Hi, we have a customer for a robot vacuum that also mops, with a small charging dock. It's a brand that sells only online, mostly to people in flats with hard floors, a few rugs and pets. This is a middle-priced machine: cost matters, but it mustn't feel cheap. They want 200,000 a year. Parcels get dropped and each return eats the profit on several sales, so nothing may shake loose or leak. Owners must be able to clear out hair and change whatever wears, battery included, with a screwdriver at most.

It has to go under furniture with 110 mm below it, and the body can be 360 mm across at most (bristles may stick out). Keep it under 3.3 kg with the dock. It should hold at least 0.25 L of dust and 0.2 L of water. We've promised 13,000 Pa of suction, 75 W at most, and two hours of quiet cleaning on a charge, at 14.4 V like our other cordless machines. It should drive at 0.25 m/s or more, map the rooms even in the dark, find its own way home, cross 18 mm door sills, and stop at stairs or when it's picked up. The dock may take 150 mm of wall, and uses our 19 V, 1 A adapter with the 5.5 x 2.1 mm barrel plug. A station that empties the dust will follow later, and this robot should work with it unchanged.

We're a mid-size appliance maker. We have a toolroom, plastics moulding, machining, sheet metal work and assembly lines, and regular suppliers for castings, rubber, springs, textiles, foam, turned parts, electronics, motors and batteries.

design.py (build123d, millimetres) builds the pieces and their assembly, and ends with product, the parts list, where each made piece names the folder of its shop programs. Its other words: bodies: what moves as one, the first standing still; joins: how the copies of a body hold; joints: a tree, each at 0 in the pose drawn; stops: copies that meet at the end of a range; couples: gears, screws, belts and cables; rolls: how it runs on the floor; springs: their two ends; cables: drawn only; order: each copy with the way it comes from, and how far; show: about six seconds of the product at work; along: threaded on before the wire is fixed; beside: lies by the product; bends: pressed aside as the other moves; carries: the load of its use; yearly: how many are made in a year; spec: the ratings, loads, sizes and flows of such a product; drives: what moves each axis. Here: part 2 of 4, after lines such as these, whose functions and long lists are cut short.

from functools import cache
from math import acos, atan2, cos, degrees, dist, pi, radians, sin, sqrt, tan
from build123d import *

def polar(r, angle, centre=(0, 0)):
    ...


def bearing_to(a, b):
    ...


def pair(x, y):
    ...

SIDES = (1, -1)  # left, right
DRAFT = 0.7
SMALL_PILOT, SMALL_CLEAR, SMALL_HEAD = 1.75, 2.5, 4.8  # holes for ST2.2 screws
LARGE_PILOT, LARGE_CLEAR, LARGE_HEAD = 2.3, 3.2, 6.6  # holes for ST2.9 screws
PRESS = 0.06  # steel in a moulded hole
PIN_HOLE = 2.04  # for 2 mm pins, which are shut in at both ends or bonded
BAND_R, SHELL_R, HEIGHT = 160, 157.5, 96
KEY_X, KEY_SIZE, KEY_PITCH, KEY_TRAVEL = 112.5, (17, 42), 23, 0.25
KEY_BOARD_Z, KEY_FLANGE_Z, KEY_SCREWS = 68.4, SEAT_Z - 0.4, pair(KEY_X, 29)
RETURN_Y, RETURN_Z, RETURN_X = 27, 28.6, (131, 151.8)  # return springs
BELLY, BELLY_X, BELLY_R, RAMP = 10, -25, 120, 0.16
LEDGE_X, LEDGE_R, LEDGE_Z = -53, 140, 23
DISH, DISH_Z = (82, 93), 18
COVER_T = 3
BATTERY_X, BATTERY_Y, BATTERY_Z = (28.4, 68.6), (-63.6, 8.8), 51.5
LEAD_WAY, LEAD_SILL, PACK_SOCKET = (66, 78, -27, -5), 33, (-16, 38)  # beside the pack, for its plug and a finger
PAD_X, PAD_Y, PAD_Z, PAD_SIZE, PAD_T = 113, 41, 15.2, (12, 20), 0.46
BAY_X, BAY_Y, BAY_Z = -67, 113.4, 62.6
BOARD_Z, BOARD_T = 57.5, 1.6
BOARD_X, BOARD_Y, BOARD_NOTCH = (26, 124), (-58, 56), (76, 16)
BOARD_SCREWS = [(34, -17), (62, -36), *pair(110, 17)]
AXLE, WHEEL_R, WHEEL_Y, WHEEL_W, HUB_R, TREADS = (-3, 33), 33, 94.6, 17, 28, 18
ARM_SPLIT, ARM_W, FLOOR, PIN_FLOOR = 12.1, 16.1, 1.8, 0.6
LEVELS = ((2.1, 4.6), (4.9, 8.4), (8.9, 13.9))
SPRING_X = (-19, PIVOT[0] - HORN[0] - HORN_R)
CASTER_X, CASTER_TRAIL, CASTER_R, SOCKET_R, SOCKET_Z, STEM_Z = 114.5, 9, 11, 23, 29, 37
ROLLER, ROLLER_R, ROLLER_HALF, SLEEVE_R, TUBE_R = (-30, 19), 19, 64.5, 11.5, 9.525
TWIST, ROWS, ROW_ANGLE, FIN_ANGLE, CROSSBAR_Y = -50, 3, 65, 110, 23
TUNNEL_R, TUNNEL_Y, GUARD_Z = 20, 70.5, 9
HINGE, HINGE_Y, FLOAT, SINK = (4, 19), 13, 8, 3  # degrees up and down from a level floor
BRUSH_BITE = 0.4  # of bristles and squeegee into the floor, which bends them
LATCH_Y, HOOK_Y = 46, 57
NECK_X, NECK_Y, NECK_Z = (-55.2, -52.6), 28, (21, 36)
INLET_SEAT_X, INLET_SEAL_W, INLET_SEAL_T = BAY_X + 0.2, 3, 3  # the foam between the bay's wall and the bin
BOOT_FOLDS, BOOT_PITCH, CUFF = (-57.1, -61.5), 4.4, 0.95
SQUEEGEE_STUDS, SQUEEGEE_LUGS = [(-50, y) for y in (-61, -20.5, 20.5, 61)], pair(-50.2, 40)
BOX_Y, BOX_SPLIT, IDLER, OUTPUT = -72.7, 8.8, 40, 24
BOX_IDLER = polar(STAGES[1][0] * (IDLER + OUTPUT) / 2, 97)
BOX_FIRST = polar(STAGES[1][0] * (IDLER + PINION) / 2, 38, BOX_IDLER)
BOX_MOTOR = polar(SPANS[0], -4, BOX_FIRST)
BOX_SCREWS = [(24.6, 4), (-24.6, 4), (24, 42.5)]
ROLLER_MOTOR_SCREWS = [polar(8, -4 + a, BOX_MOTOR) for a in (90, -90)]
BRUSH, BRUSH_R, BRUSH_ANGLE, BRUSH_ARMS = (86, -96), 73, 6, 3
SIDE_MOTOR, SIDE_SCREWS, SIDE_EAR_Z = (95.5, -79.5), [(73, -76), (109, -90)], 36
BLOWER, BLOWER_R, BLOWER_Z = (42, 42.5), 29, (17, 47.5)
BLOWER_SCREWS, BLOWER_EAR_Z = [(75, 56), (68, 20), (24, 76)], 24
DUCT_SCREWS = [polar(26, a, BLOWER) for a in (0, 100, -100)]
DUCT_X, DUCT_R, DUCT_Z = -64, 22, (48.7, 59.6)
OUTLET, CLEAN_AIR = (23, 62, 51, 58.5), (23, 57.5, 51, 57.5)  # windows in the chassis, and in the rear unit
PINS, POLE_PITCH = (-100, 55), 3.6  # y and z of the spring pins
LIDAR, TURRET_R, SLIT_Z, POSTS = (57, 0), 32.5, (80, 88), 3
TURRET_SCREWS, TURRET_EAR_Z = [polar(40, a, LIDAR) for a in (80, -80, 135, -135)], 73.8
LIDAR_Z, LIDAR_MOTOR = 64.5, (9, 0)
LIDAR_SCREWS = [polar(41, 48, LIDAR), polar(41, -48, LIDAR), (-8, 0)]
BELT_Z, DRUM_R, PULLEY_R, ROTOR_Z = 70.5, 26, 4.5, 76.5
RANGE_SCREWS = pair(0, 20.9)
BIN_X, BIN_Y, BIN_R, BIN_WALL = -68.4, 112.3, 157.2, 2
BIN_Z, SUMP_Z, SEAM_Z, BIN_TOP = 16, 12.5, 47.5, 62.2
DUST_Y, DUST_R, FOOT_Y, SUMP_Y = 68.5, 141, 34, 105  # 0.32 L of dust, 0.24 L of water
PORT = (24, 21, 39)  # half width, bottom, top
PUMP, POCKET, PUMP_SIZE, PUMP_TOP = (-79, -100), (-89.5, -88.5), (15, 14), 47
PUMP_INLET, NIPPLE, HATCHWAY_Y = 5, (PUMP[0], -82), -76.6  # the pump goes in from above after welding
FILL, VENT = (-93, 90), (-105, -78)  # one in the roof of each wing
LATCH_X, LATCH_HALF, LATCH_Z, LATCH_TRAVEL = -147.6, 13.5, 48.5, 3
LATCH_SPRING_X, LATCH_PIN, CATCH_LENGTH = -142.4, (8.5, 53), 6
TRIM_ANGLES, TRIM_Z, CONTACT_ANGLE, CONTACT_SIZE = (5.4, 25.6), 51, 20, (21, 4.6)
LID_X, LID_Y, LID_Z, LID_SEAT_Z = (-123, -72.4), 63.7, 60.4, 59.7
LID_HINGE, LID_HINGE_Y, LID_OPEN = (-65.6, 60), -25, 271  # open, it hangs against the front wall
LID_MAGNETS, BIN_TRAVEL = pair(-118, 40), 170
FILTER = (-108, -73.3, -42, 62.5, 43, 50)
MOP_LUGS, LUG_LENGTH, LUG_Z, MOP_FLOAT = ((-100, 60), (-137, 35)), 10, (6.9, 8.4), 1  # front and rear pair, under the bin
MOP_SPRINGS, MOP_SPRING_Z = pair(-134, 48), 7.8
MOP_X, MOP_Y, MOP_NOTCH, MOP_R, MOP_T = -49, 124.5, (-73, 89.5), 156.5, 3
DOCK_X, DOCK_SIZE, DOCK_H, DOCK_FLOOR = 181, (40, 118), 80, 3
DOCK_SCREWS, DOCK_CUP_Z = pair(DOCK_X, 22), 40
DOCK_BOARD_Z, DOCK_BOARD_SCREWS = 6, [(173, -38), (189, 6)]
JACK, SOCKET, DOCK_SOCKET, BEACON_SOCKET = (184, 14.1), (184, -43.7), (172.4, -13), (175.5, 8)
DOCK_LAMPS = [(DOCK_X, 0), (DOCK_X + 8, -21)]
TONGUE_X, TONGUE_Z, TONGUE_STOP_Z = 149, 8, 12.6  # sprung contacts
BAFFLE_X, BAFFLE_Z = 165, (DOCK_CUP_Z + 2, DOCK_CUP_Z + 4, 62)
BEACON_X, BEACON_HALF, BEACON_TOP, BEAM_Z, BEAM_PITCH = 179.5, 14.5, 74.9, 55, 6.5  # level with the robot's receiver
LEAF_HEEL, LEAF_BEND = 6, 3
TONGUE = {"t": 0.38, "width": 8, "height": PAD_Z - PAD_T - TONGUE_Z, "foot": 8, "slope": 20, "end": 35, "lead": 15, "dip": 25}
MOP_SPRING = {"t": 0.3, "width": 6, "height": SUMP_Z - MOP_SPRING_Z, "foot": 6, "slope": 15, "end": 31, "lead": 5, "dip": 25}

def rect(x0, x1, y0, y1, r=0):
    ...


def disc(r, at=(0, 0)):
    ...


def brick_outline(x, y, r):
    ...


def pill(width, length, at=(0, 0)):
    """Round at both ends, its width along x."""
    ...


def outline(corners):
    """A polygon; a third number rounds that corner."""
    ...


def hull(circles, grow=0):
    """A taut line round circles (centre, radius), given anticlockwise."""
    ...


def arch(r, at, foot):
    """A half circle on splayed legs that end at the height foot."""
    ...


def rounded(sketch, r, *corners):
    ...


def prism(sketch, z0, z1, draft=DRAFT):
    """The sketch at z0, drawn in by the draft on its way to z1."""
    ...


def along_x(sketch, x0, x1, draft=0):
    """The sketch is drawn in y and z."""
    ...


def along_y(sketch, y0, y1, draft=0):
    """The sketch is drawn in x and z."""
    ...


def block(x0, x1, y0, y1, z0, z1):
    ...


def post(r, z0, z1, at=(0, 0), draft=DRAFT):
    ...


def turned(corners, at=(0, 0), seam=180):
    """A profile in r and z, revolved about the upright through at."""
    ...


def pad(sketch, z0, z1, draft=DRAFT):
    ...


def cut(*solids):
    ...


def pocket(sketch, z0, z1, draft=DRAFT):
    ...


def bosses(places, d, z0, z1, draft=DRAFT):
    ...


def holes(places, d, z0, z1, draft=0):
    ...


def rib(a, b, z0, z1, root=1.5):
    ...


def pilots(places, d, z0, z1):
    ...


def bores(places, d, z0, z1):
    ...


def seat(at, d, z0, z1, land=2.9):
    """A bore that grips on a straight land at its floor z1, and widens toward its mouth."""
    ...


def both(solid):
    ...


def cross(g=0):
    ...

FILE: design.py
def make_hub():
    with BuildPart() as hub:
        bosses([(0, 0)], 2 * HUB_R, 0, WHEEL_W)
        holes([(0, 0)], 2 * HUB_R - 4.4, WHEEL_W, 2.2, DRAFT)
        pad(disc(10) - disc(8.3), 2, 15)  # labyrinth round the bearing's boss
        bosses([(0, 0)], 9.4, 2, 11)
        add([Rot(0, 0, 60 * k) * prism(rect(9, HUB_R - 1.2, -0.75, 0.75), 2, 9) for k in range(6)])
        bores([(0, 0)], 4.6 - PRESS, 11, 1.4)
    return hub.part


def make_tyre():
    middle, pitch = WHEEL_W / 2, 360 / TREADS
    with BuildPart() as tyre:
        for stagger, end in ((0, 0), (pitch / 2, WHEEL_W)):
            tread = prism(outline([(WHEEL_R - 3, -3.7), (WHEEL_R - 0.12, -2.8), (WHEEL_R - 0.12, 2.8), (WHEEL_R - 3, 3.7)]), middle, end)
            bosses([(0, 0)], 2 * WHEEL_R - 4, middle, end)
            add([Rot(0, 0, stagger + pitch * k) * tread for k in range(TREADS)])
        holes([(0, 0)], 2 * HUB_R, 0, WHEEL_W, DRAFT)
    return tyre.part


# Caster, about its swivel
def fork_bowl(g=0):
    return turned([(0, 7.5 + g), (16.5 - g / 2, 7.5 + g, 5 - g), (21.5 - g, 16 + g / 3, 10 - g), (21.8 - g, SOCKET_Z - 2), (0, SOCKET_Z - 2)], seam=0)


def fork_well(g=0):
    return along_y(arch(CASTER_R + 1 + g, (-CASTER_TRAIL, CASTER_R), 0), -15, 15) & prism(rect(-40, 20, -10.7 - g, 10.7 + g), 5, 30)


def make_fork():
    with BuildPart() as fork:
        add(fork_bowl())
        cut(fork_bowl(1.8) - fork_well(1.8) - prism(rect(-CASTER_TRAIL - 3, -CASTER_TRAIL + 3, -30, 30), 5, CASTER_R + 3.2))
        bosses([(0, 0)], 7.6, 9, SOCKET_Z - 0.1)
        cut(fork_well(), fork_pin())
        bores([(0, 0)], 4 - PRESS, SOCKET_Z - 0.1, 21.9)
    return fork.part


def fork_pin():
    return along_y(disc(1.5 - PRESS / 2, (-CASTER_TRAIL, CASTER_R)), -25, 25)


def make_caster_roller():
    with BuildPart() as roller:
        add(turned([(1.58, 0), (1.7, -10.2), (3.6, -10.2), (3.8, -1.2), (7.6, -1.2), (7.8, -10), (9.4, -10), (CASTER_R + 0.15, 0, 13), (9.4, 10), (7.8, 10), (7.6, 1.2), (3.8, 1.2), (3.6, 10.2), (1.7, 10.2)]))
    return roller.part


STEM_PROFILE = [(0, -15), (1.6, -15), (2, -14.5), (2, 0), (3.5, 0), (3.5, 1.1), (3.1, 1.5), (0, 1.5)]


def make_stem():
    """Knurled in the fork."""
    with BuildPart() as stem:
        add(turned(STEM_PROFILE))
    return stem.part


# Floating roller housing, its gearbox, roller and guard
def tunnel(g=0):
    return along_y(arch(TUNNEL_R + g, ROLLER, 0), -80, 80) & prism(rect(-70, 10, -TUNNEL_Y - g - 0.2, TUNNEL_Y + g + 0.2), 0, 50)


def tunnel_slots():
    return [along_y(arch(r, ROLLER, 0), s * (TUNNEL_Y - 2), s * (TUNNEL_Y + 3)) for s, r in ((1, 8.5), (-1, 9.5))]


def mouth(g=0):
    return rect(-NECK_Y - g, NECK_Y + g, NECK_Z[0] - g, NECK_Z[1] + g, 3 + g)


def neck_bore():
    return along_x(mouth(), NECK_X[0] - 1, ROLLER[0] - 8, DRAFT)


def lug_bores():
    return [along_y(disc(SMALL_PILOT / 2, (ROLLER[0] + u, ROLLER[1] + v)), -80, -65) for u, v in BOX_SCREWS[:2]]


def make_housing():
    x, z = ROLLER
    end, shoulder = NECK_X
    with BuildPart() as housing:
        add(tunnel(2.1) & (block(-70, 10, -80, 80, z, 50) + prism(rect(x - TUNNEL_R - 2.1, x + TUNNEL_R + 2.1, -TUNNEL_Y - 2.05, TUNNEL_Y + 2.05), z, GUARD_Z)))
        add(prism(rect(end, x - 8, -NECK_Y - 2.4, NECK_Y + 2.4), z, NECK_Z[1] + 2) & block(shoulder, x, -40, 40, z, 50))
        add(along_x(mouth(1.5), shoulder, end, DRAFT))  # spigot for the boot
        side = outline([(-9.5, z + 4), (-9.5, z - 5), (HINGE[0] + 1.5, z - 5), (HINGE[0] + 4.5, z), (HINGE[0] + 2, z + 4)])
        plan = rect(-12, 12, HINGE_Y - 1.7, HINGE_Y + 1.7)
        add(both(along_y(side, HINGE_Y - 5, HINGE_Y + 5) & (prism(plan, z, 30) + prism(plan, z, 10))))
        add(both(along_y(disc(2, HINGE), HINGE_Y, HINGE_Y + 10)))
        add(both(prism(rect(-62.5, -51, LATCH_Y - 12, LATCH_Y + 12) - rect(-59.6, -52.3, LATCH_Y - 9.6, LATCH_Y + 9.6), z, z - 3)))  # catches for the guard
        add(both(prism(rect(-9, -3, HOOK_Y - 6, HOOK_Y + 6) - rect(-7.8, -5.6, HOOK_Y - 4, HOOK_Y + 4), z, z - 2.5)))
        add([prism(rect(x + u * 0.8, x + u * 1.1, -TUNNEL_Y - 2.1, -TUNNEL_Y + 7), z, z + v + 2.4) for u, v in BOX_SCREWS[:2]])  # lugs for the gearbox
        cut(tunnel(), *tunnel_slots(), neck_bore(), *lug_bores())
    return housing.part


def make_pivot_cap():
    with BuildPart() as cap:
        pad(pill(7, 14.5, (0, -3.6)), 0, 2)
        holes([(0, 0)], SMALL_CLEAR, 0, 3)
    return cap.part


def bellows(crest, cuff, flange):
    """Folds, cuff and flange, each as far outside the neck's bore as given."""
    last = BOOT_FOLDS[-1] - BOOT_PITCH / 2
    folds = [along_x(mouth(crest), x, x + s * BOOT_PITCH / 2, 62) for x in BOOT_FOLDS for s in SIDES]
    return [*folds, along_x(mouth(cuff), NECK_X[1], NECK_X[0] - 0.4), along_x(mouth(flange), last + 0.2, BAY_X + 2.1)]


def boot_bore():
    return bellows(4.1, CUFF, 0.5)


def make_boot():
    """A bellows of 30 Shore A with walls of 0.8: its cuff is stretched over the neck, and both ends are bonded, so they stay shut as the housing floats."""
    with BuildPart() as boot:
        add(bellows(5.8, 2.3, 2.6))
        cut(*boot_bore())
    return boot.part


def box_outline(g=0):
    front, rear, top = BOX_SCREWS
    return hull([((0, 0), 10), (front, 3.4), (BOX_MOTOR, 13), (top, 3.4), (BOX_FIRST, 15), (BOX_IDLER, 14.6), (rear, 3.4)], g)


def make_gearbox():
    """About the roller's axis, z outward."""
    with BuildPart() as case:
        pad(box_outline(), FLOOR, BOX_SPLIT)
        pocket(box_outline(-1.7), BOX_SPLIT, FLOOR)
        bosses(BOX_SCREWS, 5.6, FLOOR, BOX_SPLIT)
        pad(box_outline(), FLOOR, 0, 0)
        bosses([(0, 0)], 18.6, 0.5, -4.4)
        bosses([BOX_IDLER], 4.6, FLOOR, LEVELS[1][0] - 0.2)
        bosses([BOX_FIRST], 5, FLOOR, LEVELS[0][0] - 0.1)
        seat((0, 0), 15 - 0.04, FLOOR + 0.1, FLOOR - 4)  # bearing 6700
        holes([(0, 0)], 13.2, -5, 0)
        holes([BOX_MOTOR], 10.1, -1, FLOOR + 0.1)
        holes(ROLLER_MOTOR_SCREWS, 2.8, -1, FLOOR + 0.1)
        holes([BOX_IDLER, BOX_FIRST], PIN_HOLE, PIN_FLOOR, 6)
        holes(BOX_SCREWS[:2], SMALL_CLEAR + 0.1, BOX_SPLIT, 0, DRAFT)
        pilots(BOX_SCREWS[2:], SMALL_PILOT, BOX_SPLIT, FLOOR)
    return case.part


def make_gearbox_lid():
    top = BOX_SPLIT + FLOOR
    with BuildPart() as lid:
        pad(box_outline(), BOX_SPLIT, top)
        bosses([(0, 0)], 10.8, top, top + 1.2)
        bosses([BOX_IDLER, BOX_FIRST], 4.4, top, top + 1.2)
        holes([(0, 0)], 7.8, BOX_SPLIT, top + 2)
        bores([BOX_IDLER, BOX_FIRST], PIN_HOLE, BOX_SPLIT, PIN_FLOOR + 10.1)
        holes(BOX_SCREWS, SMALL_CLEAR, BOX_SPLIT, top)
    return lid.part


def vee(section, levels):
    """The section at each level, turned the further the further it lies from the middle."""
    return Solid.make_loft([(Pos(0, 0, z) * Rot(0, 0, TWIST * abs(z) / ROLLER_HALF) * section).face().outer_wire() for z in levels], ruled=True)


def make_roller_tube():
    with BuildPart() as tube:
        pad(disc(TUBE_R) - disc(TUBE_R - 2), -ROLLER_HALF, ROLLER_HALF, 0)
    return tube.part


def make_roller_sleeve():
    fin = outline([(SLEEVE_R - 1.2, -1), (ROLLER_R - 1, -0.6), (ROLLER_R - 1, 0.6), (SLEEVE_R - 1.2, 1)])
    outer = (CROSSBAR_Y + 2, (CROSSBAR_Y + ROLLER_HALF) / 2, ROLLER_HALF - 0.5)
    fins = [vee(fin, (2 - CROSSBAR_Y, 0, CROSSBAR_Y - 2)), *[vee(fin, [s * z for z in outer]) for s in SIDES]]  # broken at the guard's crossbars
    with BuildPart() as sleeve:
        pad(disc(SLEEVE_R), -ROLLER_HALF, ROLLER_HALF, 0)
        add([Rot(0, 0, FIN_ANGLE + 360 / ROWS * k) * length for k in range(ROWS) for length in fins])
        pocket(disc(TUBE_R + 0.03), -ROLLER_HALF, ROLLER_HALF, 0)
    return sleeve.part


def make_bristle_row():
    places = [z for z in range(-62, 63, 4) if abs(abs(z) - CROSSBAR_Y) > 2.9]
    with BuildPart() as row:
        add(vee(rect(SLEEVE_R - 1, SLEEVE_R + 1.5, -2.2, 2.2), range(-64, 65, 16)))
        add([Rot(0, 0, TWIST * abs(z) / ROLLER_HALF) * Solid.make_cone(1.3, 1.9, ROLLER_R + BRUSH_BITE - SLEEVE_R - 0.7, Plane((SLEEVE_R + 0.7, 0, z), z_dir=(1, 0, 0))) for z in places])
        holes([(0, 0)], 2 * SLEEVE_R + 0.06, -70, 70)
    return row.part


def roller_plug():
    bosses([(0, 0)], 2 * SLEEVE_R, 0, 1.5)
    pad(disc(TUBE_R - 2.03) - disc(TUBE_R - 3.7), 0, -8)


def make_drive_plug():
    with BuildPart() as plug:
        roller_plug()
        bosses([(0, 0)], 2 * TUBE_R - 6, 0, -6.6, 0)
        pocket(cross(0.2), 1.5, -5, 0.55)
    return plug.part


def make_idle_plug():
    with BuildPart() as plug:
        roller_plug()
        bosses([(0, 0)], 7.6, 1.5, 4.6)
        bosses([(0, 0)], 6.02, 4.6, 7.4, 0)  # seat of bearing 686
        bosses([(0, 0)], 6.02, 7.4, 9.6, 2)
        holes([(0, 0)], 3, 0, 10, DRAFT)
    return plug.part


def make_felt_ring():
    with BuildPart() as ring:
        pad(disc(SLEEVE_R - 0.5) - disc(5.2), 0, 2, 0)
    return ring.part


def make_end_cap():
    """Slides up the slot in the housing's left wall; z outward."""
    down = GUARD_Z + 0.1 - ROLLER[1]
    with BuildPart() as cap:
        pad(arch(8.3, (0, 0), down), 1.6, 7.6)
        pad(arch(10.2, (0, 0), down), 1.6, 0)
        seat((0, 0), 13 - 0.04, 0, 5.8)  # bearing 686
        holes([(0, 0)], 10.6, 5.8, 6.3)
    return cap.part


def make_guard():
    z, under = GUARD_Z, GUARD_Z - 2
    catch = ROLLER[1] + 0.1
    latch = outline([(-54.4, under), (-54.6, 28), (-55.4, 29), (-58.4, 29), (-59.2, 28), (-59.3, catch + 3), (-60.2, catch + 0.5), (-60.2, catch), (-59.45, catch), (-59.3, 6), (-58.3, 6), (-58.05, 27.6), (-55.95, 27.6), (-55.7, under)])
    hook = outline([(-7.05, under), (-6.85, catch + 3), (-5.9, catch + 3), (-4.95, catch + 0.5), (-4.95, catch), (-5.7, catch), (-5.9, under)])
    with BuildPart() as guard:
        pad(rect(-63, -5, -82.5, 82.5, 1), z, under)
        pad(rect(-54.5, -10.5, -73.8, 73.8, 2), under, 3, 8)
        pocket(rect(-51.6, -12.6, -71.4, 71.4, 1), z, 5, 3)
        cut(*[prism(rect(-44.5, -15.5, a, b, 0.6), 6, 2) for a, b in ((-69, -CROSSBAR_Y - 1.2), (1.2 - CROSSBAR_Y, CROSSBAR_Y - 1.2), (CROSSBAR_Y + 1.2, 69))])
        cut(*both(block(-64, -55.7, LATCH_Y - 12.5, LATCH_Y + 12.5, 5, 10)), *both(block(-5.9, -4, HOOK_Y - 5, HOOK_Y + 5, 5, 10)))
        add(both(along_y(latch, 30, 60) & prism(rect(-70, -50, LATCH_Y - 9.3, LATCH_Y + 9.3), 5, 30)))
        add(both(along_y(hook, 50, 65) & prism(rect(-10, 0, HOOK_Y - 3.7, HOOK_Y + 3.7), 5, 30)))
        for s, y in ((1, 36), (-1, 65)):  # ribs that bear on the housing's walls, so that a knock along the floor cannot lift the barbs
            x = ROLLER[0] + s * (TUNNEL_R + 2.85)
            add(both(rib((x, y - 5), (x, y + 5), z - 0.5, z + 3, 1.4)))
        bosses(SQUEEGEE_STUDS, 3, 3.1, 1.6)
        add([Pos(*at) * prism(brick_outline(3.6, 11, 0.5), 3.1, 1.6) for at in SQUEEGEE_LUGS])
    return guard.part


def make_squeegee():
    with BuildPart() as strip:
        add(along_y(outline([(-53.4, 3), (-53.4, 1.6), (-47, 1.6), (-45.4, -BRUSH_BITE), (-44.7, -BRUSH_BITE), (-45.6, 3)]), -69, 69))
        holes(SQUEEGEE_STUDS, 3.06, 0, 4)
        cut(*[Pos(*at) * prism(brick_outline(3.66, 11.06, 0.5), 0, 4, 0) for at in SQUEEGEE_LUGS])
    return strip.part


# Side brush, about its axis
def brush_arms(solid):
    return [Rot(0, 0, 360 / BRUSH_ARMS * k) * solid for k in range(BRUSH_ARMS)]


def tuft_slots():
    return brush_arms(prism(rect(13, 30, -1.9, 1.9), 9.4, 6.6))


def brush_windows():
    """Where the barbs of the shaft catch."""
    return along_y(rect(-1, 1, 12, 13.6), -15, 15)


def make_brush_hub():
    with BuildPart() as hub:
        add(turned([(0, 4.5), (12.05, 4.5, 4.8), (11.9, DISH_Z - 1.5), (10.2, DISH_Z - 1.5), (10.1, 6.4, 3.4), (0, 6.4)]))
        add(brush_arms(prism(rect(10.6, 26, -3.2, 3.2, 0.8), 9.4, 5.2, 2)))
        cut(*tuft_slots())
        pad(rect(-4.2, 4.2, -4.2, 4.2, 2), 6, 15)
        pocket(rect(-2.58, 2.58, -2.58, 2.58) + [rect(s * 1.7, s * 2.58, -5, 5) for s in SIDES], 15, 6.4)  # slits free two sprung tongues
        cut(brush_windows())
    return hub.part


def make_tuft():
    with BuildPart() as tuft:
        pad(rect(13.3, 27.5, -1.8, 1.8), 6.6, 9.2, 0)
        for k in range(-3, 4):
            root, tip = Vector(26.5, 0.38 * k, 7.9 + 0.3 * (-1) ** k), Vector(BRUSH_R, 2 * k, 0.9 - BRUSH_BITE)
            add(Solid.make_cone(0.55, 0.92, (tip - root).length, Plane(root, z_dir=tip - root)))
    return tuft.part


# Suction duct
def duct_outline(g=0, past=0):
    return hull([(BLOWER, DUCT_R), ((DUCT_X - 10, BLOWER[1]), DUCT_R)], g) & rect(DUCT_X - past, 100, 0, 100)


def make_duct():
    low, high = DUCT_Z
    with BuildPart() as duct:
        pad(duct_outline(), low + 1.8, high)
        pad(duct_outline(), low + 1.8, low, 0)
        pocket(duct_outline(-1.9, 5), high, low + 1.8)
        add([prism(hull([(at, 3.2), (polar(DUCT_R + 2, bearing_to(BLOWER, at), BLOWER), 3.2)]), low + 1.8, low) for at in DUCT_SCREWS])
        bosses(DUCT_SCREWS, 5.6, low, BLOWER_Z[1])
        holes(DUCT_SCREWS, 2.3, 45, 55)
        holes([BLOWER], 26, 45, 55)
    return duct.part


def make_duct_cover():
    high = DUCT_Z[1]
    with BuildPart() as cover:
        pad(duct_outline(), high, high + 1.8)
        pad(duct_outline(-2.1, -2) - duct_outline(-3.3, 5), high, high - 1.2)  # locating lip
    return cover.part


def sheet(sketch, thickness):
    with BuildPart() as piece:
        pad(sketch, 0, thickness, 0)
    return piece.part


def make_blower_seal():
    return sheet(disc(19) - disc(13), 2)


def make_blower_pad():
    return sheet(disc(22) - disc(10), 5)


def make_outlet_seal():
    width, height = OUTLET[1] - OUTLET[0], OUTLET[3] - OUTLET[2]
    return sheet(brick_outline(width + 5, height + 5, 4) - brick_outline(width, height, 2), 1.5)


def make_inlet_seal():
    height = NECK_Z[1] - NECK_Z[0]
    return sheet(brick_outline(2 * (NECK_Y + INLET_SEAL_W), height + 2 * INLET_SEAL_W, 3 + INLET_SEAL_W) - brick_outline(2 * NECK_Y, height, 3), INLET_SEAL_T)


def make_muffler():
    """Lines the blower's outlet on three sides; the duct closes the fourth."""
    return sheet(rect(-12, 12, -12, 9, 1) - rect(-6.5, 6.5, -6.5, 12, 1), 10)


def make_lid_seal():
    return sheet(lid_outline(2.3) - lid_outline(0.1), 1)


def make_filter_seal():
    width, height = CLEAN_AIR[1] - CLEAN_AIR[0], CLEAN_AIR[3] - CLEAN_AIR[2]
    return sheet(rect(-width / 2 - 2, width / 2 + 2, -height / 2 - 2, height / 2 + 2, 4) - rect(-width / 2, width / 2, -height / 2, height / 2, 2), 1.5)


def make_battery_pad():
    return sheet(rect(-17, 17, -28, 28, 3), 2)


# Lidar, about its axis
def on_lidar(places):
    return [(x - LIDAR[0], y - LIDAR[1]) for x, y in places]


def make_lidar_base():
    top = LIDAR_Z + 2
    (motor,), (left, right, rear) = on_lidar([LIDAR_MOTOR]), on_lidar(LIDAR_SCREWS)
    with BuildPart() as base:
        pad(hull([(left, 4), (motor, 14), (right, 4)]) + disc(TURRET_R + 1.5) + hull([(rear, 4), (motor, 10)]), LIDAR_Z, top, 2)
        pad((disc(TURRET_R + 1.2) - disc(TURRET_R - 0.3)) & rect(-15, 40, -40, 40), top, TURRET_EAR_Z - 2, 2)  # shuts the turret's slit off from the main board; open for the belt
        bosses([(0, 0)], 23, top, top + 1)
        bosses([(0, 0)], 19.98, top + 1, top + 8, 0.55)  # bonded seat of bearing 6804
        holes([(0, 0)], 16.2, LIDAR_Z, top + 8, DRAFT)
        holes([left, right, rear], SMALL_CLEAR, LIDAR_Z, top)
        holes([motor], 2 * PULLEY_R + 2.8, LIDAR_Z, top)
        holes([(motor[0], y) for y in (8.5, -8.5)], 2.2, LIDAR_Z, top)
    return base.part


def make_lidar_rotor():
    low, shoulder = BELT_Z - 2.5, LIDAR_Z + 10
    with BuildPart() as rotor:
        add(turned([(14.6, low), (17.8, low), (17.9, shoulder), (DRUM_R - 2, shoulder), (DRUM_R - 1.9, low), (DRUM_R + 2.2, low), (DRUM_R + 2.2, low + 1.1), (DRUM_R, BELT_Z - 1), (DRUM_R - 0.1, ROTOR_Z), (14.6, ROTOR_Z)]))
        bosses(RANGE_SCREWS, 5, shoulder + 0.5, low + 2)
        pilots(RANGE_SCREWS, SMALL_PILOT, ROTOR_Z, low + 1)
        seat((0, 0), 32.1, low, shoulder)  # bonded seat of bearing 6804
    return rotor.part


def hood_eyes():
    return [along_x(disc(r, (y, 84)), -15, -35) for y, r in ((-9, 3.2), (8, 3.8))]


def make_lidar_hood():
    low, top = BELT_Z + 1.1, HEIGHT - 3.5
    with BuildPart() as hood:
        add(turned([(DRUM_R + 0.05, low), (DRUM_R + 2.2, low), (DRUM_R + 1.9, top, 1.5), (0, top), (0, top - 1.6), (DRUM_R - 0.2, top - 1.6)], seam=0))
        add(rib((DRUM_R - 3.5, 0), (DRUM_R + 0.5, 0), top - 1, ROTOR_Z + 0.05))  # keys the eyes to the range module
        cut(*hood_eyes())
    return hood.part


# Rear unit: dust bin and water tank
def bin_outline(g=0):
    plan = disc(BIN_R - g) & rect(-170, BIN_X - g, g - BIN_Y, BIN_Y - g)
    return rounded(plan, 3.5 - g)


def dust_outline(g=0):
    return rounded(disc(DUST_R - g) & rect(-170, BIN_X - g, g - DUST_Y, DUST_Y - g), 12 - g, *pair(-128, DUST_Y))


def pump_outline(g=0):
    return rect(POCKET[0] + g, BIN_X - g, g - BIN_Y, POCKET[1] - g, 3.5 - g)


def hatchway_outline(g=0):
    """Over the pump and the tank's nipple."""
    return rect(POCKET[0] + 1.55 + g, BIN_X - 1.55 - g, 1.55 + g - BIN_Y, HATCHWAY_Y - 1.55 - g, 2.4 - g)


def water_outline(wall, dry_y=POCKET[1]):
    return bin_outline(wall) - dust_outline() - rect(POCKET[0], 0, -130, dry_y, 3.5)


def port_bore(g=0):
    half, low, high = PORT
    return along_x(rect(g - half, half - g, low + g, high - g, 1), -BIN_R - 1, 5.5 - DUST_R, DRAFT)


def inlet_bore():
    return along_x(rect(-NECK_Y, NECK_Y, *NECK_Z, 3), BIN_X + 3, BIN_X - 4)


def latch_block(g=0):
    return rect(-170, LATCH_SPRING_X + 6.2 + g, -17.3 - g, 17.3 + g)

def latch_notch():
    """The seam dips under the latch on ramps of 45 degrees, so that all of it closes under the welding force."""
    low, size = LATCH_Z - LATCH_TRAVEL - 2, latch_block().bounding_box().max
    half = size.Y + SEAM_Z + 1 - low
    return along_x(outline([(-size.Y, low), (size.Y, low), (half, SEAM_Z + 1), (-half, SEAM_Z + 1)]), -170, size.X)


def seam_step(g=0):
    """Locates the top on the bin."""
    return (bin_outline(1.05 - g / 4) - bin_outline(BIN_WALL + g)) & (rect(-170, POCKET[0] - 4 + g, 26 - g, 130) + rect(-170, POCKET[0] - 4 + g, -130, g - 26))


def lug_channels():
    """Where the mop's hooks run: the front pair is shut at its rear end."""
    (front, _), (rear, _) = MOP_LUGS
    ways = (front, BIN_X + 5), (rear + LUG_LENGTH + 0.5, -BIN_R - 5)
    return [both(along_x(rect(y, y + 5, LUG_Z[1], SUMP_Z + 0.05), *way, -0.55)) for (_, y), way in zip(MOP_LUGS, ways)]


def make_bin():
    corners = lambda g: [rect(POCKET[0] - g, 0, s * 130, -s * (POCKET[1] + g)) for s in SIDES]
    wings = lambda g: (disc(DUST_R + 2 - g) & rect(-170, BIN_X - 0.8 - g, g - SUMP_Y, SUMP_Y - g)) - corners(g)
    sump = wings(0) + (rect(-170, -130, -FOOT_Y, FOOT_Y) & disc(BIN_R - 1))
    floor, grip = BIN_Z + BIN_WALL, Pos(*PUMP) * brick_outline(PUMP_SIZE[0] - PRESS, PUMP_SIZE[1] - PRESS, 0.5)
    with BuildPart() as tub:
        pad(bin_outline(), SEAM_Z, BIN_Z)
        pad(sump, BIN_Z, SUMP_Z)
        pocket(dust_outline(1.6), SEAM_Z, SUMP_Z + BIN_WALL)
        pocket(water_outline(BIN_WALL), SEAM_Z, floor)
        pocket(rect(-170, -130, 2 - FOOT_Y, FOOT_Y - 2) & (disc(BIN_R - 3) - disc(DUST_R + 0.5)), floor, SUMP_Z + BIN_WALL)  # the foot joins the two wings
        pocket(wings(BIN_WALL) - rect(-170, 0, -DUST_Y - 0.6, DUST_Y + 0.6), floor, SUMP_Z + BIN_WALL)
        pocket(pump_outline(1.7), SEAM_Z, floor)
        add([rib(polar(-reach, a, PUMP), polar(reach, a, PUMP), floor - 0.5, floor + 10, 1.3) for a, reach in ((0, 9.3), (90, 10.5))])  # the pump's cradle
        cut(prism(grip, floor, floor + 2.9, 0), prism(grip, floor + 2.9, floor + 11, -2))
        holes([PUMP], 4.1, BIN_Z - 1, BIN_Z + 3)
        pocket(pill(5, 2, (PUMP[0] - 4, POCKET[1] - 3.3)), floor + 1, BIN_Z - 1, 0)  # drains the pump's pocket on to the mop
        for (x, y), end in zip(MOP_LUGS, (2, 0)):
            add(both(prism(rect(x - end, x + LUG_LENGTH, y - 2, y + 3.5), SUMP_Z + 0.5, LUG_Z[0])))
        pocket(seam_step(0.2), SEAM_Z, SEAM_Z - 1.2, 0)
        cut(latch_notch(), port_bore(), inlet_bore(), *[channel for two in lug_channels() for channel in two])
    return tub.part


def top_windows():
    return [along_x(rect(*CLEAN_AIR, 2), BIN_X + 2, LID_X[1] - 1), along_x(rect(PINS[0] - 8, PINS[0] + 8, PINS[1] - 2.5, PINS[1] + 2.5), BIN_X + 2, BIN_X - 4)]


def hinge_bore(d):
    return along_y(disc(d / 2, LID_HINGE), LID_HINGE_Y - 25, LID_HINGE_Y + 25)


def stop_bores():
    return both(along_x(disc(PIN_HOLE / 2, LATCH_PIN), -160, LATCH_SPRING_X + 7.5))


def lid_outline(g=0):
    """The opening under the lid."""
    return rect(LID_X[0] - g, LID_X[1] + g, -LID_Y - g, LID_Y + g, 5 + g)


def plug_flange(g=0, reach=13):
    return hull([((0, 0), 10), ((-reach, 0), 4.5)], g)


WIRE_WAY = [polar(BIN_R - 2, 180 - CONTACT_ANGLE), (-133.5, 46), (-133.5, -72), (-86, -104)]
WIRE_BRANCH = [polar(BIN_R - 2, 180 + CONTACT_ANGLE), (-133.5, -60)]


def make_tank_top():
    roof, floor = BIN_TOP - 2.7, LATCH_Z - LATCH_TRAVEL
    contacts = [polar(BIN_R - 2, 180 + s * CONTACT_ANGLE) for s in SIDES]
    wedge = outline([(0, 0), *[polar(180, 180 - a) for a in (4, TRIM_ANGLES[1] + 0.05)]])
    backing = outline([(0, 0), *[polar(180, 180 + s * (TRIM_ANGLES[1] + 1)) for s in SIDES]]) - disc(BIN_R - 3.6)  # behind the bands
    with BuildPart() as top:
        pad(bin_outline(), SEAM_Z, BIN_TOP)
        pocket(dust_outline(1.6) - latch_block(), SEAM_Z, roof - 0.8)
        pocket(water_outline(BIN_WALL + 0.2, HATCHWAY_Y) - latch_block() - backing - [disc(3.2, at) for at in contacts], SEAM_Z, roof)
        pocket(hatchway_outline(), BIN_TOP, SEAM_Z + 1.8)
        pocket(pump_outline(1.9), SEAM_Z + 2, SEAM_Z, 0)
        add(turned([(0, SEAM_Z - 5), (1.35, SEAM_Z - 5), (1.5, SEAM_Z), (1.5, SEAM_Z + 1.8), (1.35, SEAM_Z + 5.5), (0, SEAM_Z + 5.5)], NIPPLE))
        holes([NIPPLE], 1.1, SEAM_Z - 6, SEAM_Z + 6)
        pad(latch_block() & disc(BIN_R), SEAM_Z, floor - 2)
        add([prism(disc(r) - disc(r - wall), SEAM_Z, floor - 2) & latch_notch() for r, wall in ((BIN_R, BIN_WALL + 0.2), (DUST_R, 1.6))])
        pad(seam_step(), SEAM_Z, SEAM_Z - 1.2, 0)
        pad(lid_outline(3.6) & dust_outline(0.8), roof, LID_SEAT_Z - 1.7, 0)  # under the lid's seal
        pad(rect(LID_X[1], BIN_X - 1, CLEAN_AIR[0] - 2.4, CLEAN_AIR[1] + 2.4), roof - 1, SEAM_Z + 0.8)  # behind the filter's seal
        add([prism(hull([((x, y), 4.4), ((LID_X[0] - 2, y), 3.5)]), roof - 0.5, LID_Z - 7.6) for x, y in LID_MAGNETS])
        pad(rect(-116, -98, LID_Y + 3, LID_Y + 14), roof + 0.1, LID_SEAT_Z - 1.7)
        pocket(rect(-114, -100, LID_Y, LID_Y + 12, 2), BIN_TOP, LID_SEAT_Z)  # for a finger nail
        pocket(lid_outline(), BIN_TOP, LID_Z - 3.1, 0)
        pocket(lid_outline(2.5), BIN_TOP, LID_SEAT_Z, 0)
        pocket(lid_outline(2.9) + rect(LID_X[1] - 5, -60, -LID_Y - 2.9, LID_Y + 2.9), BIN_TOP, LID_Z, 0)
        holes(LID_MAGNETS, 6.1, LID_Z - 3.1, LID_Z - 6.1)
        knuckle = outline([(BIN_X - 0.5, LID_HINGE[1] - 2.2), (LID_HINGE[0] + 2.2, LID_HINGE[1] - 2.2, 2), (LID_HINGE[0] + 2.2, LID_HINGE[1] + 2.2, 2), (BIN_X - 0.5, LID_HINGE[1] + 2.2)])
        add([along_y(knuckle, y - 2, y + 2) for y in (LID_HINGE_Y - 16, LID_HINGE_Y + 16)])
        pocket(rect(-170, LATCH_SPRING_X + 4.2, -LATCH_HALF - 0.4, LATCH_HALF + 0.4) + rect(LATCH_X - 0.2, LATCH_X + 2.2, -15.5, 15.5), BIN_TOP, floor)
        cut(*both(prism(wedge - disc(BIN_R - 1.7), BIN_TOP, TRIM_Z)))  # seats of the two bands
        holes(contacts, 2.4, BIN_TOP, TRIM_Z + 3.5)
        groove = [hull([(a, 1.4), (b, 1.4)]) for a, b in [*zip(WIRE_WAY, WIRE_WAY[1:]), WIRE_BRANCH]]
        cut(*[prism(length, BIN_TOP, BIN_TOP - 1.4, 0) for length in groove])
        pocket(Pos(*FILL) * plug_flange(0.2, 18), BIN_TOP, BIN_TOP - 1.2, 0)
        holes([FILL], 14, roof - 1, BIN_TOP)
        holes([VENT], 2, roof - 1, BIN_TOP)  # lets the air out of the far wing at filling, and in as the pump draws
        cut(*top_windows(), hinge_bore(PIN_HOLE), *stop_bores())
    return top.part


def make_pump_cap():
    """Shuts the hatchway, and grips the wires in a slit."""
    end = WIRE_WAY[-1]
    slit = lambda r: hull([(end, r), (polar(5, bearing_to(end, WIRE_WAY[-2]), end), r)])
    with BuildPart() as cap:
        pad(hatchway_outline(-0.12), BIN_TOP, BIN_TOP - 3)
        pocket(hatchway_outline(1.4) - slit(2.2), BIN_TOP - 3, BIN_TOP - 1.2)
        pocket(slit(0.85), BIN_TOP, BIN_TOP - 3, 0)
    return cap.part


def make_port():
    """The tunnel through the tank for an emptying station."""
    half, low, high = PORT
    with BuildPart() as port:
        add(port_bore(0.04) & post(BIN_R - 0.2, 0, 50, draft=0))
        cut(along_x(rect(1.8 - half, half - 1.8, low + 1.8, high - 1.8, 1), -BIN_R - 1, 3.7 - DUST_R, DRAFT))
        cut(along_x(rect(5 - half, half - 5, low + 4.5, high - 4.5, 1), -DUST_R, 7 - DUST_R))
    return port.part


def make_port_flap():
    half, height = PORT[0] - 2.4, (PORT[2] - PORT[1]) / 2 - 2.3
    with BuildPart() as flap:
        pad(rect(-half, half, -height, height, 1), 0, 1.4)
        add([prism(rect(1 - half, half - 1, y - 0.8, y + 0.8), 1.4, 3.8, 5) for y in (-4.6, 0, 4.6)])
    return flap.part


def make_inlet_flap():
    return sheet(rect(-NECK_Y - 2, NECK_Y + 2, -9.5, 12, 3), 0.5)


def scoop(g):
    """Where the thumb presses the latch down."""
    half, top = LATCH_HALF - g, BIN_TOP - 0.2
    section = outline([(-half, top), (0.3 - half, LATCH_Z + g, 3.4 - g), (half - 0.3, LATCH_Z + g, 3.4 - g), (half, top)])
    return along_x(section, LATCH_X + 1, -160) & prism(rect(-170, LATCH_X + 1.2 - g, -20, 20), top, 40)


def latch_stop_band():
    return prism(rect(-160, -130, LATCH_PIN[0] - 2, LATCH_PIN[0] + 2), BIN_TOP - 0.2, LATCH_Z)


def make_latch():
    back, top = LATCH_X, BIN_TOP - 0.2
    with BuildPart() as latch:
        add((scoop(0) & prism(disc(BIN_R + 0.2), top, LATCH_Z)) - scoop(1.6))
        pad(rect(back - 0.05, back + 2.05, -15.3, 15.3), top, LATCH_Z)
        bosses([(LATCH_SPRING_X, 0)], 7.6, top, LATCH_Z)
        holes([(LATCH_SPRING_X, 0)], 4.7, LATCH_Z, top - 2, DRAFT)
        toe, under = LATCH_SPRING_X + 3.6, LATCH_PIN[1] - 1  # stop under the two pins
        add(both(along_y(outline([(back + 1, LATCH_Z + 0.5), (toe, LATCH_Z + 0.5), (toe, under), (back + 2.6, under), (back + 2.4, top), (back + 1, top)]), 0, 20) & latch_stop_band()))
        catch = outline([(back, top), (back + 0.1, top + 3.4), (back + 0.7, top + 3.4), (back + CATCH_LENGTH, top + 0.2), (back + CATCH_LENGTH, top)])  # a lead-in of 31 degrees, from below the bay's roof
        add(along_y(catch, -9, 9) & prism(rect(-150, -140, -6, 6), top, 70))
    return latch.part


def lid_window():
    return along_x(rect(*CLEAN_AIR, 2), FILTER[1] + 3, FILTER[1] - 3)


def make_bin_lid():
    x0, x1, y0, y1, low, high = FILTER
    x, z = LID_HINGE
    tail = outline([(BIN_X - 3, BIN_TOP), (BIN_X - 3, LID_Z), (x - 2.2, LID_Z), (x - 2.2, z - 2.2, 2), (x + 2.2, z - 2.2, 2), (x + 2.2, BIN_TOP, 1.8)])
    with BuildPart() as lid:
        pad(lid_outline(2.6), LID_Z, BIN_TOP)
        pad(rect(x0, x1, y0, y1, 3), LID_Z, low)  # the filter's box
        pocket(rect(x0 + 1.6, x1 - 1.6, y0 + 1.6, y1 - 1.6, 1.5), low, LID_Z)
        add([prism(rect(x0 + 1, x0 + 5, y - 0.7, y + 0.7), LID_Z, high) for y in (y0 + 15, (y0 + y1) / 2, y1 - 15)])
        add([prism(rect(x1 - 5, x1 - 1, y - 0.7, y + 0.7), LID_Z, high) for y in (y0 + 15, (y0 + y1) / 2)])
        add(along_y(tail, LID_HINGE_Y - 13.7, LID_HINGE_Y + 13.7))
        bosses(LID_MAGNETS, 8.4, LID_Z, LID_Z - 3)
        holes(LID_MAGNETS, 6.1, LID_Z - 3, LID_Z)
        cut(lid_window(), hinge_bore(2.2))
    return lid.part


def make_fill_plug():
    with BuildPart() as plug:
        pad(plug_flange(), 0, -1.2, 0)
        add(turned([(5, -1.2), (7.3, -1.2), (7.3, -4), (6.4, -5.5), (5.2, -5.5)]))
    return plug.part


def make_band():
    """Carries a charging strip; turned over, it fits the other side. The strip lies on -x."""
    half = (BIN_TOP - TRIM_Z) / 2 - 0.05
    near, far = [BIN_R * sin(radians(CONTACT_ANGLE - a)) for a in TRIM_ANGLES]
    face = outline([(-near, -half), (-far - 0.2, -half, half - 0.2), (-far - 0.2, half, half - 0.2), (-near, half)])
    with BuildPart() as band:
        add(along_x(face, -160, -140) & (post(BIN_R - 0.05, -8, 8, draft=0) - post(BIN_R - 1.55, -8, 8, draft=0)))
        cut(along_x(pill(CONTACT_SIZE[0] + 0.1, CONTACT_SIZE[1] + 0.1), 0.55 - BIN_R, -160), along_x(disc(1.2), -150, -160))
    return band.part


def make_contact_strip():
    return sheet(pill(*CONTACT_SIZE), 1.52)


# Mop
def mop_outline(g=0):
    plan = (disc(MOP_R - g) & rect(-170, MOP_X - g, g - MOP_Y, MOP_Y - g)) - rect(MOP_NOTCH[0] - g, 0, -MOP_NOTCH[1] - g, MOP_NOTCH[1] + g)
    return rounded(plan, max(4 - g, 1), *pair(MOP_X, MOP_Y), *pair(MOP_X, MOP_NOTCH[1]))


def make_mop_pad():
    return sheet(mop_outline(), MOP_T)


def hook_windows():
    """Under the lips of the mop's hooks."""
    return [window for x, y in MOP_LUGS for window in both(prism(rect(x - 0.2, x + LUG_LENGTH - 0.6, y - 0.2, y + 3.9), MOP_T - 1, LUG_Z[1] + MOP_FLOAT))]


DRIPS = [(PUMP[0] - 3, y) for y in range(-90, 91, 30)]
MOP_RIM_Z = MOP_T + 4


def make_mop_carrier():
    """Hooks over the bin's lugs, and floats on them."""
    top, x = MOP_T + 2.5, PUMP[0]
    with BuildPart() as carrier:
        pad(mop_outline(), MOP_RIM_Z, MOP_T, 32)  # bevelled all round, to ride over sills
        pocket(mop_outline(1.9), MOP_RIM_Z, top, 32)
        pad(rect(x - 8, x + 3.6, -107, 107, 3) - rect(x - 6.8, x + 2.4, -105.8, 105.8, 1.8), top, top + 2.5)  # trough under the pump's nozzle
        bosses(DRIPS, 3.8, top, top + 1.2)  # weirs, so that all holes run together
        holes(DRIPS, 1.6, MOP_T, top + 1.2, DRAFT)
        add([hook for u, y in MOP_LUGS for hook in both(prism(rect(u + 0.15, u + LUG_LENGTH - 1, y + 0.25, y + 5.8), top, LUG_Z[1] + MOP_FLOAT + 1.7))])
        cut(*hook_windows())
        add(both(prism(rect(BAY_X - 2.5, BAY_X - 0.5, 94, 102) + rect(BAY_X - 6, BAY_X - 1, 97.2, 98.8), top, BELLY + 4)))  # behind the bay's wall: the mop comes off only with the rear unit out
        bosses(MOP_SPRINGS, 5.6, top, MOP_SPRING_Z)
        pilots(MOP_SPRINGS, SMALL_PILOT, MOP_SPRING_Z, MOP_T - 1)
        add([rib((u - 5, y + s * 3.9), (u + 2, y + s * 3.9), top, MOP_SPRING_Z + 1, 1.3) for u, y in MOP_SPRINGS for s in SIDES])  # keep the springs straight
        add([prism(rect(-142, -92, y - 0.7, y + 0.7), top, SUMP_Z - MOP_FLOAT) for y in (-20, 20)])  # stop on the bin's floor
    return carrier.part


def leaf_spring(t, width, height, foot, slope, end, lead, dip):
    """About its screw, with its tip toward -x."""
    rise = height - t
    crest, slip = -foot - rise / tan(radians(slope)), t * tan(radians(slope / 2))
    tip = polar(lead, 180 + dip, (-end, rise))
    section = outline([(LEAF_HEEL, 0), (-foot, 0, LEAF_BEND + t), (crest, rise, LEAF_BEND), (-end, rise, LEAF_BEND), tip,
                       polar(t, 90 + dip, tip), (-end - t * tan(radians(dip / 2)), height, LEAF_BEND + t),
                       (crest + slip, height, LEAF_BEND + t), (slip - foot, t, LEAF_BEND), (LEAF_HEEL, t)])
    with BuildPart() as leaf:
        add(along_y(section, -width / 2, width / 2))
        holes([(0, 0)], SMALL_CLEAR, -1, 1)
    return leaf.part


def make_mop_spring():
    """With the mop's own weight, the pair presses the pad on the floor with 3 N."""
    return leaf_spring(**MOP_SPRING)


# Dock
def tower(g=0):
    return pill(DOCK_SIZE[0] - 2 * g, DOCK_SIZE[1] - 2 * g, (DOCK_X, 0))


def tower_solid(g=0):
    """With its rounded shoulder."""
    r, top, reach = DOCK_SIZE[0] / 2 - g, DOCK_H - 2.4 - g, (DOCK_SIZE[1] - DOCK_SIZE[0]) / 2
    side = [(r, DOCK_FLOOR), (r - 0.65, top - 7, 40), (r - 1.9, top)]
    middle = along_y(outline([(DOCK_X + s * u, *rest) for s in SIDES for u, *rest in side[::s]]), -reach, reach)
    end = turned([(0, DOCK_FLOOR), *side, (0, top)], (DOCK_X, reach), 270) & block(150, 210, reach, 70, 0, 90)
    return middle + both(end)


def jack_bore():
    """With the sunk field round it."""
    half = DOCK_SIZE[1] / 2
    return along_y(disc(3.6, JACK), -80, 3.5 - half) + along_y(rect(JACK[0] - 5.8, JACK[0] + 5.8, DOCK_FLOOR + 0.5, 21, 1), -80, 0.1 - half)


def socket_block(g=0):
    return rect(JACK[0] - 7.5 - g, JACK[0] + 7.5 + g, -DOCK_SIZE[1] / 2 - 0.6, -DOCK_SIZE[1] / 2 + 5.5 + g)


def make_dock_base():
    half, low = DOCK_SIZE[1] / 2 + 0.6, 0.8
    plan = outline([(100, -half, 10), (DOCK_X + 20.6, -half, 14), (DOCK_X + 20.6, half, 14), (100, half, 10), (100, 26, 4), (139, 26, 14), (139, -26, 14), (100, -26, 4)])
    with BuildPart() as base:
        pad(plan, low, DOCK_FLOOR, 2)
        pad(socket_block() - rect(JACK[0] - 5.6, JACK[0] + 5.6, 2 - half, 0), low, 23)
        bosses(DOCK_SCREWS, 10.6, low, DOCK_CUP_Z + 2)
        holes(DOCK_SCREWS, LARGE_HEAD + 0.4, low, DOCK_CUP_Z, DRAFT)
        holes(DOCK_SCREWS, LARGE_CLEAR, DOCK_CUP_Z, DOCK_CUP_Z + 2)
        bosses(DOCK_BOARD_SCREWS, 5, low, DOCK_BOARD_Z)
        pilots(DOCK_BOARD_SCREWS, SMALL_PILOT, DOCK_BOARD_Z, 0)
        bosses(pair(TONGUE_X, PAD_Y), 6.4, low, TONGUE_Z)
        pilots(pair(TONGUE_X, PAD_Y), SMALL_PILOT, TONGUE_Z, 0)
        add([prism(rect(PAD_X - 7, TONGUE_X + 4, y - 0.9, y + 0.9), low, TONGUE_STOP_Z - 0.6) for s in SIDES for y in (s * PAD_Y - 5.1, s * PAD_Y + 5.1)])  # cheeks guard the contacts and keep them straight
        add(both(prism(rect(PAD_X + 1.5, PAD_X + 3.3, PAD_Y - 4.6, PAD_Y + 4.6), low, TONGUE_STOP_Z)))  # stops them before they take a set
        cut(jack_bore())
    return base.part


def dock_notches():
    return [prism(socket_block(0.3) + rect(JACK[0] - 7.8, JACK[0] + 7.8, -70, -55.5), 0, 23.2), *both(prism(rect(157, 168, PAD_Y - 6.5, PAD_Y - 3.5), 0, DOCK_FLOOR + 3.5))]


def make_dock_body():
    top = DOCK_H - 2.4
    with BuildPart() as body:
        add(tower_solid())
        cut(tower_solid(2))
        bosses(DOCK_SCREWS, 7.6, top - 1, BAFFLE_Z[1])
        holes(DOCK_SCREWS, 4.4, top, BAFFLE_Z[1] + 12, DRAFT)
        pilots(DOCK_SCREWS, LARGE_PILOT, BAFFLE_Z[1], BAFFLE_Z[1] + 10.5)
        holes(DOCK_LAMPS, 5, top - 3, top)
        cut(*dock_notches())
    return body.part


def make_dock_cap():
    low = DOCK_H - 2.4
    with BuildPart() as cap:
        pad(tower(1.9), low, DOCK_H, 6)
        fillet(cap.faces().sort_by(Axis.Z)[-1].edges(), 1.2)
        bosses([*DOCK_SCREWS, *DOCK_LAMPS], 4.2, low, low - 2.5)
        holes(DOCK_SCREWS, 1.8, low - 2.5, low)
        for at, r in zip(DOCK_LAMPS, (2.3, 2)):
            cut(turned([(0, low - 2.5), (PIN_HOLE / 2, low - 2.5), (PIN_HOLE / 2, DOCK_H - 1), (r, DOCK_H), (0, DOCK_H)], at))
    return cap.part


def make_baffle():
    """Opaque: a slit leaves the middle lamp 6 degrees each way, and two vanes shade each side lamp from the other side."""
    low, floor, top = BAFFLE_Z
    face = BEACON_X - BOARD_T
    vane = rect(BAFFLE_X, face - 0.1, 2.4, 4) + rect(BAFFLE_X, BAFFLE_X + 1.6, 0.7, BEAM_PITCH - 0.3)
    guide = rect(face - 1.7, BEACON_X + 1.7, BEACON_HALF - 2, BEACON_HALF + 1.8) - rect(face - 0.08, BEACON_X + 0.08, 0, BEACON_HALF + 0.1)
    with BuildPart() as baffle:
        pad(rect(BAFFLE_X - 0.4, DOCK_X + 4, -19, 19, 2) + [disc(6.3, at) for at in DOCK_SCREWS], low, floor)
        add([prism(disc(6.3, at) - disc(4.95, at), low, low - 1.5) for at in DOCK_SCREWS])  # collars on the base's cups
        add([*both(prism(vane, floor, top, 0.55)), *both(prism(guide, floor, top - 8, 0.55))])
        holes(DOCK_SCREWS, LARGE_CLEAR, low, floor)
        holes(DOCK_LAMPS[:1], 3, low, floor)
    return baffle.part


def make_tongue():
    """Its tip is turned down, so that the bumper rides over it. It presses with 1 N, which the robot's nose outweighs."""
    return leaf_spring(**TONGUE)


# Boards, bare
def main_board_outline():
    (x0, x1), (y0, y1), (x, y) = BOARD_X, BOARD_Y, BOARD_NOTCH
    return [(x0, y0), (x1, y0), (x1, y1), (x, y1), (x, y), (x0, y)]


def board(corners, screws, d):
    with BuildPart() as pcb:
        pad(outline([(*c, 1.5) for c in corners]), 0, BOARD_T, 0)
        if screws:
            holes(screws, d, 0, BOARD_T)
    return pcb.part


KEY_BOARD = [(KEY_X - 9, -34), (KEY_X + 9, -34), (KEY_X + 9, 34), (KEY_X - 9, 34)]
DOCK_BOARD = [(169, -43.5), (176, -53), (189, -53), (194, -47.5), (194, 16), (169, 16)]
BEACON_BOARD = [(-BEACON_HALF, BAFFLE_Z[1]), (BEACON_HALF, BAFFLE_Z[1]), (BEACON_HALF, BEACON_TOP), (-BEACON_HALF, BEACON_TOP)]


def make_main_board():
    return board(main_board_outline(), BOARD_SCREWS, 2.7)


def make_key_board():
    return board(KEY_BOARD, KEY_SCREWS, 2.7)


def make_beacon_board():
    return board(BEACON_BOARD, [], 0)


def make_dock_board():
    with BuildPart() as pcb:
        add(board(DOCK_BOARD, DOCK_BOARD_SCREWS, 2.7))
        holes(DOCK_SCREWS[1:], 11.5, 0, BOARD_T)
        x, y = SOCKET
        cut(*[prism(slot, 0, BOARD_T, 0) for slot in (pill(3, 1, (x, y)), pill(3, 1, (x, y - DC_SOCKET_SLEEVE)), pill(1, 3, (x + DC_SOCKET_SIDE[0], y - DC_SOCKET_SIDE[1])))])
    return pcb.part


# Bought parts
@cache
def screw(d, length, head, height, point=0.8):
    """Pan head with a cross recess; the shank points to -z."""
    with BuildPart() as part:
        add(turned([(0, -length), (d * (0.1 if point > 0.5 else 0.38), -length), (d / 2, point * d - length), (d / 2, 0), (head / 2, 0), (head / 2, height * 0.55), (head * 0.33, height), (0, height)]))
        pocket(rect(-d / 2, d / 2, -d / 8, d / 8) + rect(-d / 8, d / 8, -d / 2, d / 2), height * 0.4, height, 0)
    return part.part


def ring(inner, outer, z0, z1):
    with BuildPart() as part:
        pad(disc(outer / 2) - disc(inner / 2), z0, z1, 0)
    return part.part


def bearing(bore, outside, width):
    """Inner and outer ring."""
    split = bore + (outside - bore) * 0.317
    with BuildPart() as outer:
        add(turned([(split / 2 + 0.05, 0.3), (outside / 2 - (outside - bore) * 0.16, 0.3), (outside / 2 - (outside - bore) * 0.16, 0), (outside / 2, 0), (outside / 2, width),
                    (outside / 2 - (outside - bore) * 0.16, width), (outside / 2 - (outside - bore) * 0.16, width - 0.3), (split / 2 + 0.05, width - 0.3)]))
    return ring(bore, split, 0, width), outer.part


def make_bush():
    with BuildPart() as bush:
        add(turned([(2.02, 0), (5, 0), (5, 0.7), (4, 0.7), (4, 2.7), (3.7, 3), (2.02, 3)]))
    return bush.part


def pin(d, length):
    with BuildPart() as part:
        add(turned([(0, 0), (d * 0.4, 0), (d / 2, d * 0.1), (d / 2, length - d * 0.1), (d * 0.4, length), (0, length)]))
    return part.part


def coil(outer, wire, length):
    return ring(outer - 2 * wire, outer, 0, length)


def make_wheel_spring():
    return coil(7, 0.7, SPRING_X[1] - SPRING_X[0])


def make_bumper_spring():
    return coil(6, 0.5, RETURN_X[1] - RETURN_X[0] - 0.2)


def make_latch_spring():
    return coil(4, 0.4, BIN_TOP - 2.2 - LATCH_Z + LATCH_TRAVEL)


def motor(d, length, boss, boss_h, shaft, screws, thread, tabs=3):
    """Brushed motor; its front lies on z = 0."""
    with BuildPart() as can:
        add(turned([(0, boss_h), (boss / 2, boss_h), (boss / 2, 0), (d / 2, 0, 0.9), (d / 2, 3 - length), (d / 2 - 0.5, 3 - length), (d / 2 - 0.5, -length), (0, -length)]))
        holes([(0, 0)], shaft + 0.04, -4, boss_h)
        holes(screws, thread, 0, -4.5)
        add([block(x - 0.2, x + 0.2, -1.2, 1.2, -length, -length - tabs) for x in (d / 3, -d / 3)])
    return can.part


def shaft(d, end):
    return pin(d, end + 3.8)


def make_wheel_motor():
    with BuildPart() as unit:
        add(motor(24.4, 30.8, 6, 1.5, 2.3, pair(0, 6), 2, 1))
        pad(disc(10.5), -31.6, -32.6, 0)  # Hall board
        bosses([(0, 0)], 12, -32.6, -33.6, 0)  # magnetic disc
    return unit.part


def make_roller_motor():
    return motor(27.7, 37.8, 10, 1.8, 2.3, pair(0, 8), 2.5)


def make_lidar_motor():
    return motor(24.4, 12.3, 6, 1.2, 2, pair(0, 8.5), 2, 2.5)


def make_lidar_pulley():
    """The motor's shaft, sold with its pulley."""
    z = BELT_Z - LIDAR_Z
    with BuildPart() as pulley:
        add(turned([(0, -3.8), (1, -3.8), (1, z - 2), (PULLEY_R + 1.2, z - 2), (PULLEY_R + 1.2, z - 1.3), (PULLEY_R, z - 1), (PULLEY_R, z + 1), (PULLEY_R + 1.2, z + 1.3), (PULLEY_R + 1.2, z + 2), (0, z + 2)]))
    return pulley.part


def make_belt():
    pulleys = [(LIDAR, DRUM_R + 1), (LIDAR_MOTOR, PULLEY_R + 1)]
    path = hull(pulleys).face().outer_wire()
    with BuildPart() as belt:
        with BuildSketch(Plane(path @ 0, z_dir=path % 0)):
            Circle(1)
        sweep(path=path)
    return belt.part


def make_range_module():
    """Laser, line camera, their board and the turning coil."""
    with BuildPart() as module:
        pad(disc(DRUM_R - 1.5) - rect(DRUM_R - 3.8, DRUM_R, -0.75, 0.75), ROTOR_Z, ROTOR_Z + 1.2, 0)
        holes(RANGE_SCREWS, SMALL_CLEAR - 0.2, ROTOR_Z, ROTOR_Z + 1.2)
        pad(disc(8) - disc(3), ROTOR_Z, ROTOR_Z - 1.4, 0)
        pad(rect(-12, 6, -15, 15, 2), ROTOR_Z + 1.2, 89, 0)
        add([along_x(disc(r, (y, 84)), -12, -22) for y, r in ((-9, 3), (8, 3.6))])
    return module.part


def make_lidar_link():
    """The standing coil and the light link."""
    return ring(5, 15.9, LIDAR_Z + 4, LIDAR_Z + 10)


def make_side_gearmotor():
    with BuildPart() as unit:
        pad(hull([(BRUSH, 13), (SIDE_MOTOR, 13.2)]), LEDGE_Z + 3, SIDE_EAR_Z + 2, 0)
        add([prism(hull([(at, 3.2), (((BRUSH[0] + SIDE_MOTOR[0]) / 2, (BRUSH[1] + SIDE_MOTOR[1]) / 2), 6)]), SIDE_EAR_Z, SIDE_EAR_Z + 2, 0) for at in SIDE_SCREWS])
        add(Pos(*SIDE_MOTOR, SIDE_EAR_Z + 2) * Rot(180, 0, 0) * motor(24.4, 18, 6, 1, 2, [], 2))
        bosses([BRUSH], 10.6, LEDGE_Z + 3, DISH_Z + 0.2, 0)
        holes([BRUSH], 7.1, DISH_Z, DISH_Z + 9)
        holes(SIDE_SCREWS, SMALL_CLEAR, SIDE_EAR_Z, SIDE_EAR_Z + 2)
    return unit.part


def make_side_shaft():
    with BuildPart() as output:
        bosses([(0, 0)], 7, 15, DISH_Z + 8.9, 0)
        pad(rect(-2.5, 2.5, -2.5, 2.5, 0.6), 15, 8)
        add(along_x(outline([(-2.3, 12.1), (2.3, 12.1), (2.95, 12.9), (2.3, 13.7), (-2.3, 13.7), (-2.95, 12.9)]), -0.8, 0.8))  # barbs
    return output.part


def make_blower():
    low, high = BLOWER_Z
    x, y = BLOWER
    with BuildPart() as blower:
        add(turned([(0, low), (20, low), (20, low + 7), (BLOWER_R, low + 7, 2), (BLOWER_R, high, 1), (0, high)], BLOWER, 0))
        add(block(x - 30, x, y + 9, y + BLOWER_R - 0.3, low + 10, high - 0.5))  # outlet of the spiral
        add([prism(hull([(at, 3.2), (polar(24, bearing_to(BLOWER, at), BLOWER), 4)]), BLOWER_EAR_Z, BLOWER_EAR_Z + 2, 0) for at in BLOWER_SCREWS])
        holes([BLOWER], 47, low + 16, high - 2)
        holes([BLOWER], 26, high - 3, high)
        holes([BLOWER], 3.05, low + 4, low + 17)
        cut(block(x - 31, x, y + 11, y + BLOWER_R - 5.6, low + 16, high - 2))
        holes(BLOWER_SCREWS, SMALL_CLEAR, 20, 27)
        holes(DUCT_SCREWS, 2, high, high - 6.5)
    return blower.part


def make_impeller():
    low, high = BLOWER_Z[0] + 16.6, BLOWER_Z[1] - 2.6
    blade = prism(outline([(9, -0.5), (16, 3.5), (17.6, 11.6), (16.8, 12), (15.2, 4.1), (8.6, 0.3)]), low + 1, high, 0)
    with BuildPart() as impeller:
        add(turned([(0, low - 12), (1.5, low - 12), (1.5, low), (21.5, low), (21.5, low + 1.2), (7, low + 1.2), (2.5, low + 6), (0, low + 6)]))
        add([Rot(0, 0, 40 * k) * blade for k in range(9)])
    return impeller.part


def make_battery():
    """Four 18650 cells and their protection board in a sleeve."""
    with BuildPart() as pack:
        add(along_y(rect(-19, 19, 0, 37, 9), -35, 35))
        y, z = PACK_SOCKET[0] - sum(BATTERY_Y) / 2, PACK_SOCKET[1] - BELLY - COVER_T
        add(along_x(rect(y - 6, y + 6, z - 2.5, z + 2.5, 0.5), 18, 22))  # socket
    return pack.part
